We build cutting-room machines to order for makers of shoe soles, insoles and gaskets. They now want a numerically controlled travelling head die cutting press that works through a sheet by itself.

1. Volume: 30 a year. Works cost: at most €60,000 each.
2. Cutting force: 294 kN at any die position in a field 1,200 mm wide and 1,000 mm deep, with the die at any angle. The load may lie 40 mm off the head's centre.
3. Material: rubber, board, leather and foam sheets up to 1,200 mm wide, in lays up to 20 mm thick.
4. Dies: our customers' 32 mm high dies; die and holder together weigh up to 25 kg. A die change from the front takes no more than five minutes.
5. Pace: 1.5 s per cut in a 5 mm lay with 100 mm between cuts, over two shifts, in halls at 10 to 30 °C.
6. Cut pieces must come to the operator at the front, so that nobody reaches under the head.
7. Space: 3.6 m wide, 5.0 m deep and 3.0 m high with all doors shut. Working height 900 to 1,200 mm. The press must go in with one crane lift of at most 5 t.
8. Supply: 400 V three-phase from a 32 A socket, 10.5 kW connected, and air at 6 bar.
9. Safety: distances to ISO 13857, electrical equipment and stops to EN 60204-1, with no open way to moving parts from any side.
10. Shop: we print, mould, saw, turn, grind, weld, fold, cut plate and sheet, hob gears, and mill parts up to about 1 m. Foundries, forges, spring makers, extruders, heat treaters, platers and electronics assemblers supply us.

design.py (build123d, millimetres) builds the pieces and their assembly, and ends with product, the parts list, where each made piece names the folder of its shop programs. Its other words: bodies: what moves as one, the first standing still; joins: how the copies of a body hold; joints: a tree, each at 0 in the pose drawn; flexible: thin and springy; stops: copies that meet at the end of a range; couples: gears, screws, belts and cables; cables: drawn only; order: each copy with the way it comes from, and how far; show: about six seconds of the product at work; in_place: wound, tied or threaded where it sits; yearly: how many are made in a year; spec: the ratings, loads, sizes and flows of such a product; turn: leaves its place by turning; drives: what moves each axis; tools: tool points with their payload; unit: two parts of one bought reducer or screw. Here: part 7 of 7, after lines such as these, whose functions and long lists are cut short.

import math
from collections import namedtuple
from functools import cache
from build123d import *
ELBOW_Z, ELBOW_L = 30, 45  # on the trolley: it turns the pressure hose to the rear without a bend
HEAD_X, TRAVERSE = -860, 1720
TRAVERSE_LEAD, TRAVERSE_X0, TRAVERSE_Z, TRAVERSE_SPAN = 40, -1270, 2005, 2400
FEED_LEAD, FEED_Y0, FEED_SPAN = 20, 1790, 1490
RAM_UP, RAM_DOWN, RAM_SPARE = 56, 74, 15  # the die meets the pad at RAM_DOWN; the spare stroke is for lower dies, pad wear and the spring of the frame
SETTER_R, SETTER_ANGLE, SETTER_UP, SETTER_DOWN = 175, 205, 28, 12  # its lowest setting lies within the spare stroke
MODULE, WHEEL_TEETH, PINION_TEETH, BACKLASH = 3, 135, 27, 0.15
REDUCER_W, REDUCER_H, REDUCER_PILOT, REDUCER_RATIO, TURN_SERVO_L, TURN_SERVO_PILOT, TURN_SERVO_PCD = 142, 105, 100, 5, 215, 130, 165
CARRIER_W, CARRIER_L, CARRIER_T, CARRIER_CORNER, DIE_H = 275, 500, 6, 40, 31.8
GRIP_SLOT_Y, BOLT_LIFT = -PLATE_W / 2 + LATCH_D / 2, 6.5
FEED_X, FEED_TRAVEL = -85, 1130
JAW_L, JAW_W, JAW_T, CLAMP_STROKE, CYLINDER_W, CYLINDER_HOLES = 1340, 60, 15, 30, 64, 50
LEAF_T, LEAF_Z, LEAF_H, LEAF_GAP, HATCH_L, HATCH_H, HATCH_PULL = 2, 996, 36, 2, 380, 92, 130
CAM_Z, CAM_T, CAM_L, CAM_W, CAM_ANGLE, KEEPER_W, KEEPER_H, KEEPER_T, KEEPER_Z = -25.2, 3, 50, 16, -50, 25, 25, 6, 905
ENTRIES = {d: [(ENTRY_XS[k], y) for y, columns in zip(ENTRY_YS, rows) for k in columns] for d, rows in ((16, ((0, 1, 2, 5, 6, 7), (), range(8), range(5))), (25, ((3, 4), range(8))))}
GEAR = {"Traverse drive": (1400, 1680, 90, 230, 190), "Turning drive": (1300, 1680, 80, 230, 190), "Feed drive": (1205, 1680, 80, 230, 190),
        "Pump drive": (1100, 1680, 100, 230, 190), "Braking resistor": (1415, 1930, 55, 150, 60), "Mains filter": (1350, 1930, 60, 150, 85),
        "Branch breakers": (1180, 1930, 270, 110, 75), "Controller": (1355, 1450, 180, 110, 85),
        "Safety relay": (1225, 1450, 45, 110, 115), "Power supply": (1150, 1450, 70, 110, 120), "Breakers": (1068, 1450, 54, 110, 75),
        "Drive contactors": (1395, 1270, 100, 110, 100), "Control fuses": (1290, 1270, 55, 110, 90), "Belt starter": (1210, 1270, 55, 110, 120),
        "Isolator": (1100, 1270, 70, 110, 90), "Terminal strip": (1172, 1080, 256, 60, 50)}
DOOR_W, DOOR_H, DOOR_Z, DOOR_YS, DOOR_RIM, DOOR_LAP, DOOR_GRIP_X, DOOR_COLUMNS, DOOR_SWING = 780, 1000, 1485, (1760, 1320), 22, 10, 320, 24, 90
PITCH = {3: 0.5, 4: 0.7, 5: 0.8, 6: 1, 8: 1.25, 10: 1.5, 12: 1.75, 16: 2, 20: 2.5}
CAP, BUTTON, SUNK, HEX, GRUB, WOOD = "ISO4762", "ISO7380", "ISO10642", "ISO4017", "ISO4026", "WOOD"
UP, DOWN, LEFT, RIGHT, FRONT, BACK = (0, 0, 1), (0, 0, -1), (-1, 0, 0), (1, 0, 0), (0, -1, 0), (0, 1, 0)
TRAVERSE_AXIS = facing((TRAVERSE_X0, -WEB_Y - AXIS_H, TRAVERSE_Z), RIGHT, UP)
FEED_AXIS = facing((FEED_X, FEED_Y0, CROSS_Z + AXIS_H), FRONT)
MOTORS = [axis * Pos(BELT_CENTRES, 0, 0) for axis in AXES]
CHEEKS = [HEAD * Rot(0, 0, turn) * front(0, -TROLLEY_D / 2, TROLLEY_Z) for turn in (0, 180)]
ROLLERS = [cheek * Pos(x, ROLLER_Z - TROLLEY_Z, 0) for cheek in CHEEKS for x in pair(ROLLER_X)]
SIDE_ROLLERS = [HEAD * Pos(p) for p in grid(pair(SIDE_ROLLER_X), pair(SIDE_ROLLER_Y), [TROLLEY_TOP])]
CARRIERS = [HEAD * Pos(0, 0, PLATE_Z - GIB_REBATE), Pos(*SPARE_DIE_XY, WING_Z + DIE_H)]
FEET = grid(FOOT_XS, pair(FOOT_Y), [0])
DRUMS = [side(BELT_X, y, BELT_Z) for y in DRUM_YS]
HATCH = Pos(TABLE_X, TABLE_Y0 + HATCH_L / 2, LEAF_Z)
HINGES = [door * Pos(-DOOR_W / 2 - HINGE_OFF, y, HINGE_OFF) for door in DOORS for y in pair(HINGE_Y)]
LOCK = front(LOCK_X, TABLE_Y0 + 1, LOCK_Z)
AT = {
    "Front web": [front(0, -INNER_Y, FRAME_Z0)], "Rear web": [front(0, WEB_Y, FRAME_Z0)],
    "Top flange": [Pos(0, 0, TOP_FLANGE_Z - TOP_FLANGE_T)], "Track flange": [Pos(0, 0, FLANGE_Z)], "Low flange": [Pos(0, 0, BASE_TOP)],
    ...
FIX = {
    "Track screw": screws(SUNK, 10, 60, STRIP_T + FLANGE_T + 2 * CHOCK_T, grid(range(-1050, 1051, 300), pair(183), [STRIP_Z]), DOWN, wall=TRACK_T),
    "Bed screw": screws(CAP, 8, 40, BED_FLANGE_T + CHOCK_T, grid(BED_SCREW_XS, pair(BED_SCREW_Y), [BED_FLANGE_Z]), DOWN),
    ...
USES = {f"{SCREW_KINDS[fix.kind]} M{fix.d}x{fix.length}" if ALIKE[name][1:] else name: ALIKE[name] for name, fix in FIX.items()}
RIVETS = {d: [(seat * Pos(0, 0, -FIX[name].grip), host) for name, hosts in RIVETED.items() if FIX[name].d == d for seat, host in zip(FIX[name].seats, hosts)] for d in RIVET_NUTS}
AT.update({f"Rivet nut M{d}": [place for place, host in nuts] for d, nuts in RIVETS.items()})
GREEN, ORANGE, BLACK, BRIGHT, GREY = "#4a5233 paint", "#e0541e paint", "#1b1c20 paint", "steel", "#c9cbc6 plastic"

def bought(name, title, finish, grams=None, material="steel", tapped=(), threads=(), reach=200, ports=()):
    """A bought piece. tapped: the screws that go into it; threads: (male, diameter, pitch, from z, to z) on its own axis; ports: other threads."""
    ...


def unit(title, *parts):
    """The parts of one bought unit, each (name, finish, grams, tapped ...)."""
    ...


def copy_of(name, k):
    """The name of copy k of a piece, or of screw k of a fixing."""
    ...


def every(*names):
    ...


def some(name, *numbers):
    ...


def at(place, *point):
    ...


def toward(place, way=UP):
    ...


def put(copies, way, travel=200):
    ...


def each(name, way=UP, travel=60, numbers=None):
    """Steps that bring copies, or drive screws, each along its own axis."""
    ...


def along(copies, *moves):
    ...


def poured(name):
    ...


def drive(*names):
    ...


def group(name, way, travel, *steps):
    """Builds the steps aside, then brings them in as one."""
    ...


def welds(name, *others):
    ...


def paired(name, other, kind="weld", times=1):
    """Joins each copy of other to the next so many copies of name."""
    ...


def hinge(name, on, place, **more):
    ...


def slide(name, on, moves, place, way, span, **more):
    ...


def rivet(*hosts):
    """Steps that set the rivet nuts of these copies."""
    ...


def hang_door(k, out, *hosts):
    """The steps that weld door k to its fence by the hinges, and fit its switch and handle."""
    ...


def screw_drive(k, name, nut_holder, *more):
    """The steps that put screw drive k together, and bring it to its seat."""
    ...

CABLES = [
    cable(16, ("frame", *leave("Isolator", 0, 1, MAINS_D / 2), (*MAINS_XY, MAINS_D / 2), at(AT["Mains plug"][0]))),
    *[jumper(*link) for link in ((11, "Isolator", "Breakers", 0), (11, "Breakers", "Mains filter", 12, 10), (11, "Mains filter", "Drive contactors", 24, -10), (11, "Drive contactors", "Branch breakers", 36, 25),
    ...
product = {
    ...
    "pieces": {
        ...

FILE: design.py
        **bought("Runner", "profile rail guide size 25 with sealed runners", BRIGHT, 520, tapped=["Runner screw"], reach=70),
        **unit("double-acting compact air cylinder 50 bore, 40 stroke, with twin push-in fittings", ("Clamp cylinder", "aluminium", 500), ("Clamp rod", BRIGHT, 170, "Jaw screw")),
        **bought("Hatch handle", "bow handle, 120 centres", "black plastic", 70, "PA6", ["Handle screw"]),
        **bought("Hatch lock", "quarter-turn lock M16 with stops and detents", "chrome", 25, threads=[(True, 16, 1.5, 0, -22)]),
        **bought("Lock plug", "quarter-turn lock M16 with stops and detents", "chrome", 20, threads=[(False, 4, PITCH[4], CAM_Z + 0.5, CAM_Z + 12)]),
        **bought("Light curtain", "type 4 safety light curtain, 14 mm resolution, sender and receiver in one bar, 260 long, 24 V 5 W", "yellow paint", 420, "aluminium", ["Curtain screw"], reach=300),
        **bought("Curtain mirror", "mirror bar for a light curtain, 260 long", "yellow paint", 330, "aluminium", ["Curtain screw"], reach=300),
        **bought("Slope curtain", "type 4 safety light curtain, 14 mm resolution, cascade bar with sender and receiver, 1470 long, 24 V 8 W", "yellow paint", 2100, "aluminium", ["Slope screw"], reach=1500),
        **bought("Slope mirror", "mirror bar for a light curtain, 1470 long", "yellow paint", 1800, "aluminium", ["Slope screw"], reach=1500),
        **bought("Cover switch", "fail-safe inductive safety switch, two channels, 24 V", "yellow plastic", 45, "PBT"),
        **bought("Door switch", "tongue safety switch with guard locking, two channels, 24 V 4 W", "red plastic", 160, "PBT"),
        **bought("Door key", "tongue for a safety switch", "stainless steel", 30, tapped=["Door key screw"]),
        **bought("Door handle", "bow handle, 120 centres", "black plastic", 70, "PA6", ["Door handle screw"]),
        **unit("weld-on hinge 80 x 14 with a stop at 90 degrees", ("Hinge base", GREEN, 70), ("Hinge leaf", GREEN, 110)),
        **unit("push button station 24 V with off, on and two-channel emergency stop", ("Button station", GREY, 420), ("Off button", "red plastic", 25), ("On button", "green plastic", 25),
               ("Stop collar", "yellow plastic", 5), ("Stop button", "red plastic", 60)),
        **unit("push button box 24 V", ("Start box", "white plastic", 160), ("Start button", "black plastic", 25)),
        **unit("operator's console with 12 inch touch screen and emergency stop, 24 V 30 W", ("Console", GREY, 6000, "Console screw"), ("Console screen", "black plastic", 400)),
        **bought("Side belt", "endless PVC conveyor belt 258 x 4554", "#3f6f66 rubber", 4000, "rubber"),
        **unit("worm gear motor size 30, 30:1, IEC 63, 400 V 0.18 kW", ("Worm box", "aluminium", 1190, "Worm box screw"), ("Belt motor", "#23262e paint", 4300), ("Worm output", BRIGHT, 160)),
        **bought("Isolator handle", "door handle for the main isolator, lockable", "red plastic", 90, "PA6", threads=[(True, 20, 1.5, 0, -16)]), "Handle nut": {"bought": "ISO4035 M20x1.5"},
        **bought("Boom grommet", "rubber grommet 17 in 25", "black rubber", 5, "rubber"),
        **{name: piece for d in ENTRIES for name, piece in bought(f"Cable gland M{d}", f"cable gland M{d} x 1.5", GREY, material="PA6", threads=[(True, d, 1.5, 0, 9)]).items()},
        **{name: piece for d in ENTRIES for name, piece in bought(f"Gland nut M{d}", f"lock nut M{d} x 1.5", GREY, material="PA6", threads=[(False, d, 1.5, 0, 6)]).items()},
        **bought("Cabinet fan", "axial fan 120 x 25, 24 V 5 W, 150 m3/h", "black plastic", 180, "PBT", ["Fan screw"]), **bought("Board spacer", "nylon spacer 6 x 3.2 x 8", "white plastic", 1, "PA6"),
        **bought("Traverse drive", "servo drive 400 V 3 kW, 8 A, 24 A peak, brake output, safe stop 1 and safe torque off", GREY, 3200, "PC"),
        **bought("Turning drive", "servo drive 400 V 1.5 kW, 4 A, 12 A peak, brake output, safe stop 1 and safe torque off", GREY, 2600, "PC"),
        **bought("Feed drive", "servo drive 400 V 1.5 kW, 4 A, 12 A peak, brake output, safe stop 1 and safe torque off", GREY, 2600, "PC"),
        **bought("Braking resistor", "braking resistor 47 ohm 400 W", "aluminium", 900, "aluminium"), **bought("Mains filter", "mains filter 400 V 30 A", "aluminium", 1300, "aluminium"),
        **bought("Controller", "motion controller with 32 inputs and 16 outputs, 24 V 15 W", GREY, 700, "PC"), **bought("Safety relay", "two-channel safety relay 24 V with four inputs, instant and 0.3 s delayed contacts", "yellow plastic", 300, "PC"),
        **bought("Power supply", "power supply 400 V to 24 V 10 A", "aluminium", 1100, "aluminium"), **bought("Breakers", "three-pole circuit breaker 25 A", "white plastic", 380, "PC"),
        **bought("Drive contactors", "two contactors 25 A with 24 V coils", GREY, 900, "PC"),
        **bought("Pump drive", "vector inverter 400 V 5.5 kW, 13 A, 19 A peak, safe torque off", GREY, 3400, "PC"),
        **bought("Branch breakers", "five three-pole circuit breakers: 16, 10, 6, 6 and 3 A", "white plastic", 1900, "PC"),
        **bought("Control fuses", "electronic fuse block 24 V, eight ways of 2 to 4 A", GREY, 220, "PC"),
        **bought("Belt starter", "motor starter 400 V 0.4 to 0.63 A", GREY, 650, "PC"), **bought("Isolator", "main isolator 400 V 32 A", GREY, 350, "PC"),
        **bought("Terminal strip", "terminal blocks with earth bar on a rail", GREY, 700, "PA6"),
        **bought("Air unit", "filter regulator with three 24 V 2 W valves and a vacuum ejector", "aluminium", 1300, "aluminium"),
        **bought("Lubricator", "automatic lubricator 0.5 l, 24 V 10 W", "white plastic", 1200, "PC"),
        **{name: {"bought": f"{kind} {'M' * (kind != WOOD)}{d}x{length}"} for name, uses in USES.items() for kind, d, length in [FIX[uses[0]][:3]]},
    },
    "bodies": {
        "frame": ["Front web-1"],
        "trolley": every("Trolley", "Cheek", "Cheek screw", "Roller stud", "Roller nut", "Side roller stud", "Side roller nut", "Dowel", "Oil distributor", "Distributor screw", "Loop bracket", "Loop bracket screw",
                         "Nut bracket", "Nut fork", "Bracket screw", "Pressure elbow", "Traverse nut", "Piston rod", "Spigot seal", "Piston seal", "Piston ring", "Rod screw", "Guide rod", "Guide screw", "Stroke setter",
                         "Setter screw", "Stroke probe", "Probe screw") + some("Nut screw", 1, 2, 3, 4) + ["Hose clamp-2", *some("Hose clamp screw", 3, 4)],
        "loop": ["Cable carrier-1"],
        "ram": every("Barrel", "Barrel seal", "Gland", "Gland seal", "Rod ring", "Rod seal", "Wiper", "Column", "Air pipe", "Air seal", "Air fitting", "Holding valve", "Guide sleeve", "Sleeve flange",
                     "Sleeve screw", "Guide bush", "Striker", "Striker spacer", "Striker screw", "Probe rod", "Probe foot screw", "Slewing outer", "Slewing screw", "Housing plate",
                     "Housing skirt", "Skirt screw", "Housing rib", "Rib screw", "Housing screw", "Reducer", "Reducer screw", "Turning servo", "Turning servo screw") + ["Return union-2"],
        "turn": every("Slewing inner", "Gear wheel", "Wheel screw", "Head plate", "Carrier seal", "Head plate screw", "Gib", "Gib screw", "Die latch", "Latch screw", "Thrust ring", "Ring screw", "Die stop", "Die stop screw"),
        "die": ["Die carrier-1", "Die-1", *some("Die screw", 1, 2, 3, 4)], "latch bolt": ["Latch bolt-1"],
        "pinion": every("Pinion", "Pinion grub", "Reducer output"), "turning rotor": every("Turning rotor", "Reducer input"), "setter": ["Setter rod-1"],
        **{f"{name.lower()} screw": [f"{name} screw-1", f"Screw pulley-{k}", f"Screw key-{k}", copy_of("Screw pulley grub", k), f"Screw bearing inner-{k}", *some("Thrust bearing inner", 2 * k - 1, 2 * k), *some("Shaft nut", k, k + 2)]
           for k, name in ((1, "Traverse"), (2, "Feed"))},
        **{f"{name.lower()} rotor": [f"{name} rotor-1", f"Motor pulley-{k}", copy_of("Motor pulley grub", k)] for k, name in ((1, "Traverse"), (2, "Feed"))},
        **{f"roller {k}": [f"Roller-{k}"] for k in (1, 2, 3, 4)}, **{f"side roller {k}": [f"Side roller-{k}"] for k in (1, 2, 3, 4)},
        "tray": every("Runner", "Runner screw", "Carriage", "Nut block", "Nut block screw", "Feed nut", "Tray", "Slide sheet", "Tray screw", "Cutting pad", "Tray edge", "Edge screw", "Pad clip", "Clip screw",
                      "Clamp post", "Post screw", "Clamp bridge", "Bridge screw", "Clamp cylinder", "Cylinder screw", "Clamp cover", "Clamp cover end", "Cover screw") + some("Nut screw", 5, 6, 7, 8) + some("Buffer", 3, 4),
        "jaw": every("Clamp rod", "Clamp jaw", "Jaw screw"),
        "side belt": ["Drum-1", "Drive hub-1", "Drum hub-1", "Worm output-1", "Hub key-1", "Hub washer-1", copy_of("Hub screw", 1), *some("Drum bearing inner", 1, 2)],
        "tail drum": ["Drum-2", *some("Drum hub", 2, 3), *some("Drum bearing inner", 3, 4)],
        **{f"{name} door": [*[f"{piece}-{k}" for piece in ("Guard door", "Door handle", "Door key")], *[copy for piece in ("Hinge leaf", "Door handle screw", "Door key screw") for copy in some(piece, 2 * k - 1, 2 * k)]]
           for k, name in ((1, "left"), (2, "right"))},
        "hatch": every("Table hatch", "Hatch hook", "Hatch handle", "Handle screw", "Hatch lock", "Lock nut"), "hatch lock": every("Lock plug", "Lock cam", "Cam screw"),
    },
    "joins": [
        # Arc welds: frame and base
        *[join for name in ("Top flange", "Track flange", "Low flange", "Bed flange", "Sill", "Right strap", "Left strap", "Upright liner", "Bed rib", "Boom bracket") for join in welds(name, "Front web-1", "Rear web-1")],
        *[join for name in ("Beam rib", "Rear gusset", "Left rear post", "Right rear post", "Hanger") for join in welds(name, "Rear web-1")], *welds("Sill", "Bed rib-3", "Upright liner-2"),
        *welds("Front gusset", "Front web-1"), *welds("Wing gusset", "Front web-1"), *welds("Eye boss", "Top flange-1"), *paired("Hanger plate", "Hanger"), *paired("Buffer post", "Upright liner"),
        *[join for name in ("Tank end", "Pump wall", "Tank floor", "Tank lid", "Tank tie") for join in welds(name, "Tank front-1", "Tank back-1")],
        *welds("Tank floor", "Tank end-1", "Pump wall-1"), *welds("Tank lid", "Tank end-1", "Pump wall-1", "Low flange-1"), *welds("Leg", "Low flange-1"), *welds("Leg outrigger", "Leg-1"), *welds("Base panel", "Low flange-1", "Tank end-1", "Leg-1"),
        ["Tank outrigger-1", "Tank front-1", "weld"], ["Tank outrigger-2", "Tank back-1", "weld"], *paired("Toe cheek", "Toe sole", times=2), *paired("Toe cheek", "Toe top", times=2),
        *[[f"Toe cheek-{k}", "Tank back-1" if k < 3 else "Tank front-1", "weld"] for k in (1, 2, 3, 4)], *welds("Filler neck", "Tank hatch-1"),
        # Arc welds: head, feeder, table, side belt, boom and fence
        *welds("Guide sleeve", "Sleeve flange-1"), *welds("Loop end plate", "Loop support-1"),
        *welds("Front feed stop", "Front cross bar-1"), *welds("Rear feed stop", "Rear cross bar-1"), *welds("Lock keeper", "Table bar-2"),
        *[[hub, f"Drum-{k // 2 + 1}", "weld"] for k, hub in enumerate(every("Drive hub", "Drum hub"))],
        *paired("Beam plate", "Feed beam"), *welds("Feed beam", "Front cross bar-1", "Rear cross bar-1"),
        *[[f"Stand-{k}", "Front cross bar-1" if k % 2 else "Rear cross bar-1", "weld"] for k in (1, 2, 3, 4)],
        *[join for name in ("Left table arm", "Right table arm", "Table bar", "Left wing tube", "Right wing tube") for join in welds(name, "Table plate-1")], *paired("Ledge", "Table bar"), *paired("Front ledge", "Table bar"),
        *[[copy, arm, "weld"] for arm, copies in (("Left table arm-1", ("Arm cap-1", "Front tie-1", "Table tie-1", "Table tie-2", "Wing tie-1", "Left wing-1")),
                                                  ("Right table arm-1", ("Arm cap-2", "Front tie-2", "Table tie-3", "Table tie-4")),
                                                  ("Left wing tube-1", ("Wing cap-1", "Wing tie-1", "Left wing-1")), ("Right wing tube-1", ("Wing cap-2", "Right wing-1"))) for copy in copies],
        *welds("Rung", "Left stringer-1", "Right stringer-1", "Slider bed-1"), ["Take-up lug-1", "Left stringer-1", "weld"], ["Take-up lug-2", "Right stringer-1", "weld"],
        *welds("Boom cap", "Boom-1"), *welds("Pendant tube", "Boom-1", "Pendant plate-1"),
        *[[f"{name} fence post-1", f"Fence shoe-{k + 1}", "weld"] for k, name in enumerate(("Left", "Middle", "Right"))],
        ["Door post-1", "Fence shoe-4", "weld"], *welds("Door jamb", "Right rail-2", "Right rail-3"), *paired("Hinge leaf", "Guard door", times=2),
        *[[hinge_base, f"{name} fence-1", "weld"] for hinge_base, name in zip(every("Hinge base"), ("Left", "Left", "Right", "Right"))],
        # Stitch welds of the fence's sheets to their rails
        *[[rail, "Left screen-1" if k < 3 else "Right rear fence-1", "weld"] for k, rail in enumerate(every("Short rail"))],
        *welds("Rear rail", "Left rear fence-1"), *welds("Left rail", "Left fence-1"), *welds("Right rail", "Right fence-1"),
        # TIG seams on sheet, ground flush
        *paired("Guard side", "Guard roof"), *paired("Guard lip", "Guard roof"), *welds("Hood front", "Hood lid-1", "Hood end-1", "Band rail-1"), *welds("Band", "Band rail-1"),
        *welds("Drive box floor", "Drive box-1"), *welds("Cabinet", "Cabinet floor-1", "Cabinet roof-1"), *paired("Clamp cover end", "Clamp cover"), ["Clamp cover-1", "Clamp cover-2", "weld"],
        *welds("Loop cover", "Right screen-1", *every("Loop cover side")), *welds("Hatch hook", "Table hatch-1"),
        # Resin and glue
        ["Bed chock-1", "Bed flange-1", "glue"], *[[chock, "Track flange-1", "glue"] for chock in every("Strip chock", "Track chock")], *paired("Rail chock", "Feed beam", "glue"),
        ["Slide sheet-1", "Tray-1", "glue"], ["Carrier seal-1", "Head plate-1", "glue"],
        # Press fits
        ["Filler cap-1", "Filler neck-1", "press"], ["Guide bush-1", "Guide sleeve-1", "press"], *[[dowel, "Cheek-1", "press"] for dowel in every("Dowel")],
        ["Earth stud-1", "Cabinet-1", "press"], ["Earth stud-2", "Cabinet door-1", "press"],
        *[[f"Drum bearing inner-{k + 1}", name, "press"] for k, name in enumerate(every("Drive hub", "Drum hub"))],
        *[[f"Drum bearing outer-{k + 1}", name, "press"] for k, name in enumerate(every("Drive plate", "Nose plate", "Take-up plate"))],
        # Rivet nuts
        *[[f"Rivet nut M{d}-{k + 1}", host, "crimp"] for d, nuts in RIVETS.items() for k, (place, host) in enumerate(nuts)],
        # Laid on
        *[[leaf, ledge, "rests"] for leaf in every("Table leaf") for ledge in every("Ledge")], ["Die-2", "Left wing-1", "rests"], ["Cutting pad-1", "Tray-1", "rests"],
    ],
    "joints": [
        slide("traverse", "frame", "trolley", AT["Trolley"][0], RIGHT, (0, TRAVERSE)),  # in the cut the trolley also rises by LIFT_GAP off its rollers, past the nut bracket
        slide("loop", "frame", "loop", AT["Cable carrier"][0], RIGHT, (0, TRAVERSE / 2), lifts_off=True),
        slide("ram", "trolley", "ram", AT["Barrel"][0], DOWN, (-RAM_UP, RAM_DOWN)),  # without a die it goes on by RAM_SPARE until the gland meets the piston
        hinge("turn", "ram", AT["Column"][0], range=[-180, 180]), hinge("pinion", "ram", REDUCER), hinge("turning rotor", "ram", TURN_MOTOR),
        slide("die latch", "turn", "latch bolt", LATCH, UP, (0, BOLT_LIFT)),
        slide("die change", "turn", "die", CARRIERS[0], FRONT, (0, CARRIER_L), comes_out=True, after={"die latch": BOLT_LIFT}, holds_by=["Latch bolt-1", "Die carrier-1"]),
        slide("stroke setter", "trolley", "setter", AT["Setter rod"][0], DOWN, (-SETTER_UP, SETTER_DOWN)),
        slide("feed", "frame", "tray", AT["Carriage"][0], FRONT, (0, FEED_TRAVEL)),
        slide("clamp", "tray", "jaw", AT["Clamp jaw"][0], DOWN, (0, CLAMP_STROKE)),
        hinge("traverse screw", "frame", TRAVERSE_AXIS), hinge("traverse rotor", "frame", MOTORS[0]), hinge("feed screw", "frame", FEED_AXIS), hinge("feed rotor", "frame", MOTORS[1]),
        *[hinge(f"roller {k + 1}", "trolley", place) for k, place in enumerate(ROLLERS)], *[hinge(f"side roller {k + 1}", "trolley", place) for k, place in enumerate(SIDE_ROLLERS)],
        hinge("side belt", "frame", DRUMS[0]), hinge("tail drum", "frame", DRUMS[1]),
        slide("hatch", "frame", "hatch", HATCH, FRONT, (0, HATCH_PULL), lifts_off=True, after={"hatch lock": -90}, holds_by=["Lock cam-1", "Lock keeper-1"]),
        hinge("hatch lock", "hatch", LOCK, range=[-90, 0], holds_by=["Hatch lock-1", "Lock plug-1"]),
        *[hinge(f"{name} door", "frame", place * Rot(90, 0, 0), range=[0, DOOR_SWING]) for name, place in zip(("left", "right"), HINGES[::2])],
    ],
    "stops": [{"joint": "ram", "at": -RAM_UP, "between": ["Column-1", "Piston rod-1"]}, {"joint": "ram", "at": RAM_DOWN, "between": ["Die-1", "Cutting pad-1"]},
              {"joint": "traverse", "at": 0, "between": ["Trolley-1", "Buffer-1"]}, {"joint": "traverse", "at": TRAVERSE, "between": ["Trolley-1", "Buffer-2"]},
              {"joint": "feed", "at": 0, "between": ["Buffer-4", "Rear feed stop-1"]}, {"joint": "feed", "at": FEED_TRAVEL, "between": ["Buffer-3", "Front feed stop-1"]},
              *[{"joint": "die latch", "at": end, "between": ["Latch bolt-1", "Die latch-1"]} for end in (0, BOLT_LIFT)], {"joint": "die change", "at": 0, "between": ["Die carrier-1", "Die stop-1"]},
              {"joint": "clamp", "at": CLAMP_STROKE, "between": ["Clamp jaw-1", "Cutting pad-1"]},
              {"joint": "hatch", "at": 0, "between": ["Table hatch-1", "Front ledge-1"]}, {"joint": "hatch", "at": HATCH_PULL, "between": ["Hatch hook-3", "Front ledge-1"]},
              *[{"joint": f"{name.lower()} door", "at": end, "between": [copy, f"{name} fence-1"]}
                for k, name in ((1, "Left"), (2, "Right")) for end, copy in ((0, f"Guard door-{k}"), (DOOR_SWING, f"Hinge leaf-{2 * k}"))]],
    "couples": [
        {"follows": "traverse screw", "drive": "traverse", "ratio": -360 / TRAVERSE_LEAD, "between": ["Traverse screw-1", "Traverse nut-1"], "unit": True},
        {"follows": "feed screw", "drive": "feed", "ratio": -360 / FEED_LEAD, "between": ["Feed screw-1", "Feed nut-1"], "unit": True},
        *[{"follows": f"{name} rotor", "drive": f"{name} screw", "between": [f"Motor pulley-{k}", f"Screw pulley-{k}"], "belt": f"Toothed belt-{k}"} for k, name in ((1, "traverse"), (2, "feed"))],
        {"follows": "pinion", "drive": "turn", "ratio": -WHEEL_TEETH / PINION_TEETH, "between": ["Pinion-1", "Gear wheel-1"]},
        {"follows": "turning rotor", "drive": "pinion", "ratio": REDUCER_RATIO, "between": ["Reducer input-1", "Reducer output-1"], "unit": True},
        {"follows": "tail drum", "drive": "side belt", "between": ["Drum-2", "Drum-1"], "belt": "Side belt-1"},
        {"follows": "loop", "drive": "traverse", "ratio": 0.5, "cable": True},  # the carrier's upper run moves its bend
        *[{"follows": f"roller {k}", "drive": "traverse", "between": [f"Roller-{k}", f"Track-{2 if k < 3 else 1}"], "friction": True} for k in (1, 2, 3, 4)],
    ],
    "drives": [
        {"joint": "traverse", "by": ["Traverse servo-1", "Traverse rotor-1"], "rated": 3900, "peak": 11000, "speed": 667, "brake": True},
        {"joint": "ram", "by": ["Piston rod-1", "Barrel-1"], "rated": 294000, "peak": 305000, "speed": 50},  # 50 mm/s in approach and return, 21 mm/s under load
        {"joint": "turn", "by": ["Turning servo-1", "Turning rotor-1"], "rated": 165, "peak": 480, "speed": 480, "brake": True},
        {"joint": "feed", "by": ["Feed servo-1", "Feed rotor-1"], "rated": 3900, "peak": 11000, "speed": 333, "brake": True},
        {"joint": "clamp", "by": ["Clamp cylinder-1", "Clamp rod-1"], "rated": 2200, "peak": 2200, "speed": 100},
        {"joint": "side belt", "by": ["Worm box-1", "Worm output-1"], "rated": 22, "peak": 40, "speed": 275},
        {"joint": "stroke setter", "by": ["Stroke setter-1", "Setter rod-1"], "rated": 200, "peak": 300, "speed": 5},
    ],

    "tools": [{"on": "Head plate-1", "at": at(AT["Head plate"][0]), "payload_kg": 25}],
    "cables": CABLES,
    "order": [
        # Frame
        {"put": ["Rear web-1"]}, put(every("Beam rib", "Bed rib"), FRONT), put(every("Top flange"), FRONT, 300), put("Right strap", FRONT, 300), put("Left strap", FRONT, 300), put("Upright liner", FRONT, 300),
        put("Sill", FRONT, 300), put("Front web", FRONT), put("Track flange", FRONT, 500), put("Low flange", DOWN), put("Bed flange", FRONT, 600),
        put(every("Front gusset", "Wing gusset"), FRONT), put(every("Rear gusset", "Left rear post", "Right rear post", "Hanger"), BACK), put("Hanger plate", BACK),
        put("Boom bracket", LEFT), put("Eye boss", UP), *each("Buffer post"),
        *group("tank", DOWN, 100, {"put": ["Tank floor-1"]}, put("Tank back", BACK), put("Tank end", RIGHT), put("Pump wall", LEFT), put("Tank tie", FRONT), put("Tank front", FRONT), put("Tank lid", UP),
               *each("Tank outrigger"), *each("Toe sole", BACK), *each("Toe cheek", RIGHT), *each("Toe top")),
        *group("leg", DOWN, 100, {"put": ["Leg-1"]}, *each("Leg outrigger")), put("Base panel", DOWN),
        *[along([f"Foot lock nut-{k + 1}"], (0, 0, 2), (0, math.copysign(100, y), 0)) for k, (x, y, z) in enumerate(FEET)],
        *[step for k in range(1, 7) for step in group(f"foot {k}", DOWN, 60, {"put": [f"Levelling foot-{k}"]}, put(f"Foot nut-{k}", UP, 70))],
        put("Lifting eye", UP), *each("Buffer", numbers=[1, 2]), poured("Bed chock"), along(["Bed plate-1"], (0, 0, 10), (0, -900, 0)), *drive("Bed screw"),
        poured("Track chock"), put("Track", UP, 30), poured("Strip chock"), *[along([f"Thrust strip-{k}"], (0, 0, -30), (0, y, 0)) for k, y in ((1, 600), (2, -600))], *drive("Track screw"),
        put(some("Limit switch", 1, 2, 3, 4), FRONT), *each("Switch screw", numbers=range(1, 9)),
        # Head
        *group("head", [[0, 0, -25], [0, -900, 0]], 0,
               *group("rod", None, 0, {"put": ["Piston rod-1"]}, put("Piston seal", DOWN, 30), {"put": ["Piston ring-1"], "in_place": "wound"}),
               *group("gland", UP, 200, {"put": ["Gland-1"]}, {"put": ["Rod ring-1"], "in_place": "wound"}, put("Rod seal", UP, 30), put("Wiper", UP, 30), put("Gland seal", DOWN, 30)),
               put("Spigot seal", UP, 30), put("Barrel", DOWN, 250), put("Barrel seal", DOWN, 30), put("Column", DOWN, 60), *each("Holding valve"), *each("Return union", numbers=[2]), *each("Air fitting"),
               put("Air pipe", DOWN), put("Air seal", DOWN, 30), put(every("Slewing outer", "Slewing inner"), DOWN), *drive("Slewing screw"),
               *group("housing", DOWN, 100, {"put": ["Housing plate-1"]}, put("Housing skirt", DOWN), *drive("Skirt screw"), put("Housing rib", UP), *drive("Rib screw")), *drive("Housing screw"),
               *group("reducer", UP, 100, {"put": every("Reducer", "Reducer output", "Reducer input")}, put("Pinion", DOWN, 60), *drive("Pinion grub")), *drive("Reducer screw"),
               put(every("Turning servo", "Turning rotor"), UP, 60), *drive("Turning servo screw"),
               *group("wheel", DOWN, 200, {"put": ["Gear wheel-1"]}, put("Thrust ring", UP), *drive("Ring screw")), *drive("Wheel screw"), put("Head plate", DOWN), *drive("Head plate screw"), put("Carrier seal", DOWN, 30),
               put("Gib", DOWN), *drive("Gib screw"), put("Die stop", BACK), *drive("Die stop screw"), *each("Striker spacer"), *each("Striker", RIGHT), *drive("Striker screw"),
               *group("sleeve", BACK, 200, {"put": ["Sleeve flange-1"]}, put("Guide sleeve", UP), put("Guide bush", UP)), *drive("Sleeve screw"), put("Guide rod", UP),
               put(every("Stroke probe", "Probe rod"), UP), *drive("Probe foot screw"),
               *group("trolley", UP, 100, {"put": ["Trolley-1"]}, put(every("Side roller stud", "Side roller"), UP, 40), *each("Side roller nut"), *each("Pressure elbow"),
                      put(every("Stroke setter", "Setter rod"), DOWN), *drive("Setter screw")), *drive("Rod screw", "Guide screw", "Probe screw")),
        *[step for k in (1, 2) for step in group(f"cheek {k}", toward(CHEEKS[k - 1]), 150, {"put": [f"Cheek-{k}"]},
                                                 put(some("Roller stud", 2 * k - 1, 2 * k) + some("Roller", 2 * k - 1, 2 * k), toward(CHEEKS[k - 1], DOWN), 60), *each("Roller nut", numbers=[2 * k - 1, 2 * k]))],
        *drive("Cheek screw"), put("Oil distributor", DOWN, 30), *drive("Distributor screw"), put("Loop bracket", BACK), *drive("Loop bracket screw"),
        *group("boom", LEFT, 100, {"put": ["Boom-1"]}, put("Boom cap", FRONT), put("Pendant tube", DOWN), put("Pendant plate", DOWN), *rivet("Boom-1")), *drive("Boom screw"),
        *screw_drive(1, "Traverse", "Nut bracket"), put("Nut fork", FRONT, 60), *drive("Bracket screw"), *each("Dowel"),
        *group("loop support", BACK, 200, {"put": ["Loop support-1"]}, put("Loop end plate-1", LEFT), put("Loop end plate-2", RIGHT)), *drive("Left loop screw", "Right loop screw"),
        put("Cable carrier", UP, 70), put("Hose clamp", UP, 70), *drive("Hose clamp screw"),
        # Power unit
        put("Pump gasket", LEFT), put("Pump", LEFT, 450), put("Pump motor", LEFT), *[along([f"Pump screw-{k + 1}"], (-52, 0, 0), (0, math.copysign(200, seat.position.Y), 0)) for k, seat in enumerate(FIX["Pump screw"].seats)],
        along(["Strainer-1"], (0, 0, -16), (110, 0, 0), (0, 0, 175), (0, -300, 0)), *each("Drain plug"), put("Sight glass", FRONT), *drive("Glass screw"), put("Manifold gasket", BACK),
        *group("manifold", BACK, 100, {"put": ["Manifold-1"]}, *each("Pressure switch"), *each("Pressure union"), *each("Return union", numbers=[1]), *each("Tank union", numbers=[1])), *drive("Manifold screw"),
        put("Relief valve", BACK), put("Ram valve", BACK), *drive("Valve screw"), put("Filter gasket", BACK),
        *group("filter", BACK, 100, {"put": ["Oil filter-1"]}, *each("Tank union", numbers=[2, 3])), *drive("Filter screw"), put("Tank gasket", FRONT),
        *group("tank hatch", FRONT, 100, {"put": ["Tank hatch-1"]}, *each("Filler neck")), *drive("Hatch screw"), *each("Filler cap"),
        # Feeder
        *group("feeder", BACK, 300, {"put": ["Front cross bar-1"]}, put("Feed beam", UP), put("Rear cross bar", DOWN), put("Beam plate", FRONT), put("Stand", DOWN), put(every("Front feed stop", "Rear feed stop"), UP),
               *[step for k in range(1, 5) for step in group(f"stand foot {k}", DOWN, 60, {"put": [f"Stand foot-{k}"]}, put(f"Stand nut-{k}", UP, 60))],
               put(some("Limit switch", 5, 6, 7), RIGHT, 60), along(some("Switch screw", *range(9, 15)), (40, 0, 0), (0, 0, 300)),
               poured("Rail chock"), put("Rail", UP), *drive("Rail screw"), put("Runner", BACK, 400),
               *screw_drive(2, "Feed", "Nut block", *each("Buffer", numbers=[3, 4])), put("Cover spacer", BACK), put("Belt cover", BACK), *drive("Belt cover screw")),
        *drive("Feeder screw"), put("Carriage", UP), *drive("Runner screw", "Nut block screw"),
        *group("tray", [[0, 0, 2], [0, 2000, 0]], 0, {"put": ["Tray-1"]}, put("Slide sheet", DOWN), put("Cutting pad", UP), put("Tray edge", FRONT), *drive("Edge screw"), put("Pad clip", FRONT), *drive("Clip screw")),
        *drive("Tray screw"), put("Clamp post", UP), *drive("Post screw"),
        *group("clamp", UP, 100, {"put": ["Clamp bridge-1"]}, put(every("Clamp cylinder", "Clamp rod"), DOWN), *drive("Cylinder screw"), put("Clamp jaw", DOWN), *drive("Jaw screw")), *drive("Bridge screw"),
        *group("clamp cover", UP, 200, {"put": ["Clamp cover-1"]}, put("Clamp cover-2", LEFT), *each("Clamp cover end")), *drive("Cover screw"),
        *group("die", FRONT, 600, {"put": ["Die carrier-1"]}, put("Die-1", DOWN), *each("Die screw", numbers=range(1, 5))), {"put": every("Die latch", "Latch bolt"), "path": [[0, 0, 5.8], [0, -80, 0]]}, *drive("Latch screw"),
        # Table and side belt
        *group("table", FRONT, 200, {"put": ["Table plate-1"]}, put(every("Left table arm", "Right table arm", "Table bar", "Left wing tube", "Right wing tube"), FRONT), put(every("Ledge", "Front ledge"), UP),
               put(every("Front tie", "Table tie", "Wing tie"), UP), put(every("Arm cap", "Wing cap"), FRONT), put(every("Left wing", "Right wing"), UP), put("Lock keeper", LEFT),
               *rivet("Front tie-1", "Front tie-2", "Right table arm-1", "Left wing tube-1", "Right wing tube-1")),
        along(every("Table screw"), (0, -32, 0), (0, 0, -100), (0, -1500, 0)),
        put("Guide lath", UP, 40), *drive("Lath screw"),
        *group("side belt", [[0, 0, 2], [0, -2400, 0]], 0, {"put": ["Left stringer-1"]}, put("Rung", RIGHT), put("Right stringer", RIGHT), put("Slider bed", UP), put("Take-up lug-1", LEFT), put("Take-up lug-2", RIGHT),
               *group("drive drum", FRONT, 200, {"put": ["Drum-1"]}, *each("Drive hub"), *each("Drum hub", numbers=[1]),
                      *[put([f"Drum bearing inner-{k}", f"Drum bearing outer-{k}"], toward(DRUM_SEATS[k - 1]), 120) for k in (1, 2)], *each("Hub key")),
               *group("tail drum", BACK, 200, {"put": ["Drum-2"]}, *each("Drum hub", numbers=[2, 3]),
                      *[put([f"Drum bearing inner-{k}", f"Drum bearing outer-{k}"], toward(DRUM_SEATS[k - 1]), 60) for k in (3, 4)]),
               {"put": ["Side belt-1"], "in_place": "wound"},  # endless: slid on from the side
               *each("Nose plate"), *each("Take-up plate"),
               *group("belt motor", RIGHT, 150, {"put": ["Drive plate-1"]}, put(every("Worm box", "Belt motor", "Worm output"), RIGHT), *drive("Worm box screw")),
               *drive("End plate screw", "Take-up screw"), put("Hub washer", RIGHT, 20), *drive("Hub screw"), put("Stop plate", FRONT), *drive("Stop plate screw")),
        put("Belt spacer", DOWN), along(every("Belt frame screw"), (-110, 0, 0), (0, 0, 300)), put("Table panel", FRONT, 100), *drive("Panel screw"),
        put(every("Button station", "Off button", "On button", "Stop collar", "Stop button"), DOWN), *drive("Station screw"), put(every("Start box", "Start button"), DOWN), *drive("Start box screw"),
        put("Cover switch", RIGHT, 40), *drive("Cover switch screw"), put("Table leaf", UP, 60),
        *group("hatch", [[0, -HATCH_PULL, 0], [0, 0, 100]], 0, {"put": ["Table hatch-1"]}, put("Hatch hook", DOWN), put(every("Hatch handle", "Hatch lock", "Lock plug"), FRONT), *drive("Handle screw"), put("Lock nut", BACK, 30)),
        along(["Lock cam-1"], (0, 15, 0), (-40, 0, -150)), along(["Cam screw-1"], (0, 20, 0), (0, 0, -150)),
        *group("spare die", UP, 100, {"put": ["Die carrier-2"]}, put("Die-2", DOWN), *each("Die screw", numbers=range(5, 9))),
        # Covers, guards, cabinet and fence
        put("Hood stay", UP), *group("hood", [[0, -160, 0], [0, 0, 700]], 0, {"put": ["Hood front-1"]}, put("Hood lid", BACK), put("Hood end", BACK), put("Band rail", FRONT), put("Band", FRONT)), *drive("Hood screw"),
        *group("drive box", LEFT, 300, {"put": ["Drive box-1"]}, put("Drive box floor", DOWN)), *drive("Box screw", "Box rear screw"), put("Boom grommet", DOWN, 560),
        put(every("Console", "Console screen"), DOWN), *drive("Console screw"),
        *[step for k, out, bar in ((1, LEFT, "Slope mirror"), (2, RIGHT, "Slope curtain")) for step in group(f"guard {k}", FRONT, 1700, {"put": [f"Guard roof-{k}"]}, put(f"Guard side-{k}", out), put(f"Guard lip-{k}", [-v for v in out]),
                                                                             *rivet(f"Guard roof-{k}"), put(bar, DOWN, 300), *each("Slope screw", numbers=range(3 * k - 2, 3 * k + 1)))],
        along(["Curtain mirror-1"], (0, 80, 0), (0, 0, 20), (400, 0, 0)), along(["Light curtain-1"], (0, 80, 0), (0, 0, 20), (-400, 0, 0)), *drive("Curtain screw"),
        *drive("Left guard screw", "Right guard screw"),
        *[along(every(f"{name} upright screw"), (18 * s, 0, 0), (0, -250, 0), (600 * s, 0, 0), (0, -1500, 0)) for name, s in (("Left", 1), ("Right", -1))],
        put("Sign plate", FRONT), *drive("Sign screw"),
        *group("left screen", LEFT, 200, {"put": ["Left screen-1"]}, put(some("Short rail", 1, 2, 3), RIGHT)), *drive("Fence frame screw"),
        *group("right screen", BACK, 800, {"put": ["Right screen-1"]}, put("Loop cover", RIGHT), put("Loop cover side-1", FRONT), put("Loop cover side-2", BACK)), *drive("Right screen screw"),
        put(every("Air unit", "Lubricator"), BACK), *drive("Service screw"),
        *group("cabinet", BACK, 200, {"put": ["Cabinet-1"]}, put("Cabinet floor", DOWN), put("Cabinet roof", UP), *rivet("Cabinet-1"),
               *each("Earth stud", DOWN, 20, [1]), *[along([f"Earth {name}-1"], (-60, 0, 0), (0, 200, 0)) for name in ("lug", "nut")],
               put(every("Cable gland M16", "Cable gland M25"), DOWN, 20), put(every("Gland nut M16", "Gland nut M25"), UP, 20),
               along(["Cabinet fan-1"], (-60, 0, 0), (0, 200, 0)), *drive("Fan screw"), put("Chassis spacer", BACK), *drive("Spacer screw")), *drive("Cabinet screw"),
        *each("Earth lug", UP, 20, [3]), *drive("Earth screw"),
        *group("chassis", BACK, 400, {"put": ["Chassis-1"]}, put(every(*GEAR, "Board spacer"), BACK), put("Valve board", BACK), *drive("Switchgear screw", "Board screw")), *drive("Chassis screw"),
        *group("door", BACK, 200, {"put": ["Cabinet door-1"]}, put("Isolator handle", BACK), put("Handle nut", FRONT),
               *each("Earth stud", DOWN, 20, [2]), *each("Earth lug", UP, 20, [2]), *each("Earth nut", UP, 20, [2])), *drive("Door screw"), put("Mains plug", BACK),
        *group("door post", BACK, 200, {"put": ["Door post-1"]}, put("Fence shoe-4", DOWN), *rivet("Door post-1")), *drive("Screen post screw"),
        *group("left fence", LEFT, 200, {"put": ["Left fence-1"]}, put("Left rail", RIGHT), *hang_door(1, LEFT, "Left rail-3")), *each("Left fence screw", numbers=[1, 2, 3, 4]),
        *group("right fence", BACK, 300, {"put": ["Right fence-1"]}, put("Right rail", LEFT), put("Door jamb", LEFT), *hang_door(2, RIGHT, "Right rail-3", "Right fence-1")), *drive("Fence cabinet screw"),
        *[step for k, name in ((1, "Left"), (3, "Right")) for step in group(f"post {k}", BACK, 200, {"put": [f"{name} fence post-1"]}, put(f"Fence shoe-{k}", DOWN), *rivet(f"{name} fence post-1"))],
        *each("Left fence screw", numbers=[5, 6, 7, 8]), *drive("Right fence screw", "Screen foot screw"),
        *group("left rear fence", BACK, 200, {"put": ["Left rear fence-1"]}, put("Rear rail", FRONT)), *group("right rear fence", BACK, 200, {"put": ["Right rear fence-1"]}, put(some("Short rail", 4, 5), FRONT)),
        *group("post 2", FRONT, 100, {"put": ["Middle fence post-1"]}, put("Fence shoe-2", DOWN), *rivet("Middle fence post-1")), *drive("Rear fence screw"),
    ],
    "show": [
        {"move": {"clamp": CLAMP_STROKE, "feed": 300, "traverse": 350, "ram": -RAM_UP}, "seconds": 1}, {"move": {"ram": RAM_DOWN}, "seconds": 0.5}, {"move": {"ram": 0}, "seconds": 0.3},
        {"move": {"traverse": 800, "turn": 180}, "seconds": 0.7}, {"move": {"ram": RAM_DOWN}, "seconds": 0.4}, {"move": {"ram": 0}, "seconds": 0.3},
        {"move": {"traverse": 1200, "turn": 0, "feed": 700}, "seconds": 0.9}, {"move": {"ram": RAM_DOWN}, "seconds": 0.4}, {"move": {"ram": 0}, "seconds": 0.3},
        {"move": {"traverse": TRAVERSE}, "seconds": 0.7}, {"move": {"traverse": 0, "feed": 0, "side belt": 720, "clamp": 0, "stroke setter": 10}, "seconds": 1.8},
    ],
    "spec": {"grams": 4200000, "volts": 400, "watts": 10500,
             "loads": [{"in": "Barrel-1", "bar": 130}, {"on": "Head plate-1", "newtons": 294000, "way": [0, 0, 1], "at": at(AT["Head plate"][0])}, {"on": "Table leaf-1", "newtons": 400, "way": [0, 0, -1]}],
             "flows": [{"of": "oil", "bar": 130, "in": at(AT["Pressure elbow"][0], ELBOW_L - 4, 0, ELBOW_Z), "out": at(AT["Piston rod"][0], 0, 0, 10), "bore": 15},
                       {"of": "air", "bar": 6, "in": at(AT["Air fitting"][0], 0, 0, -20), "out": at(CARRIERS[0], 0, 0, -10), "bore": 6}]},
}
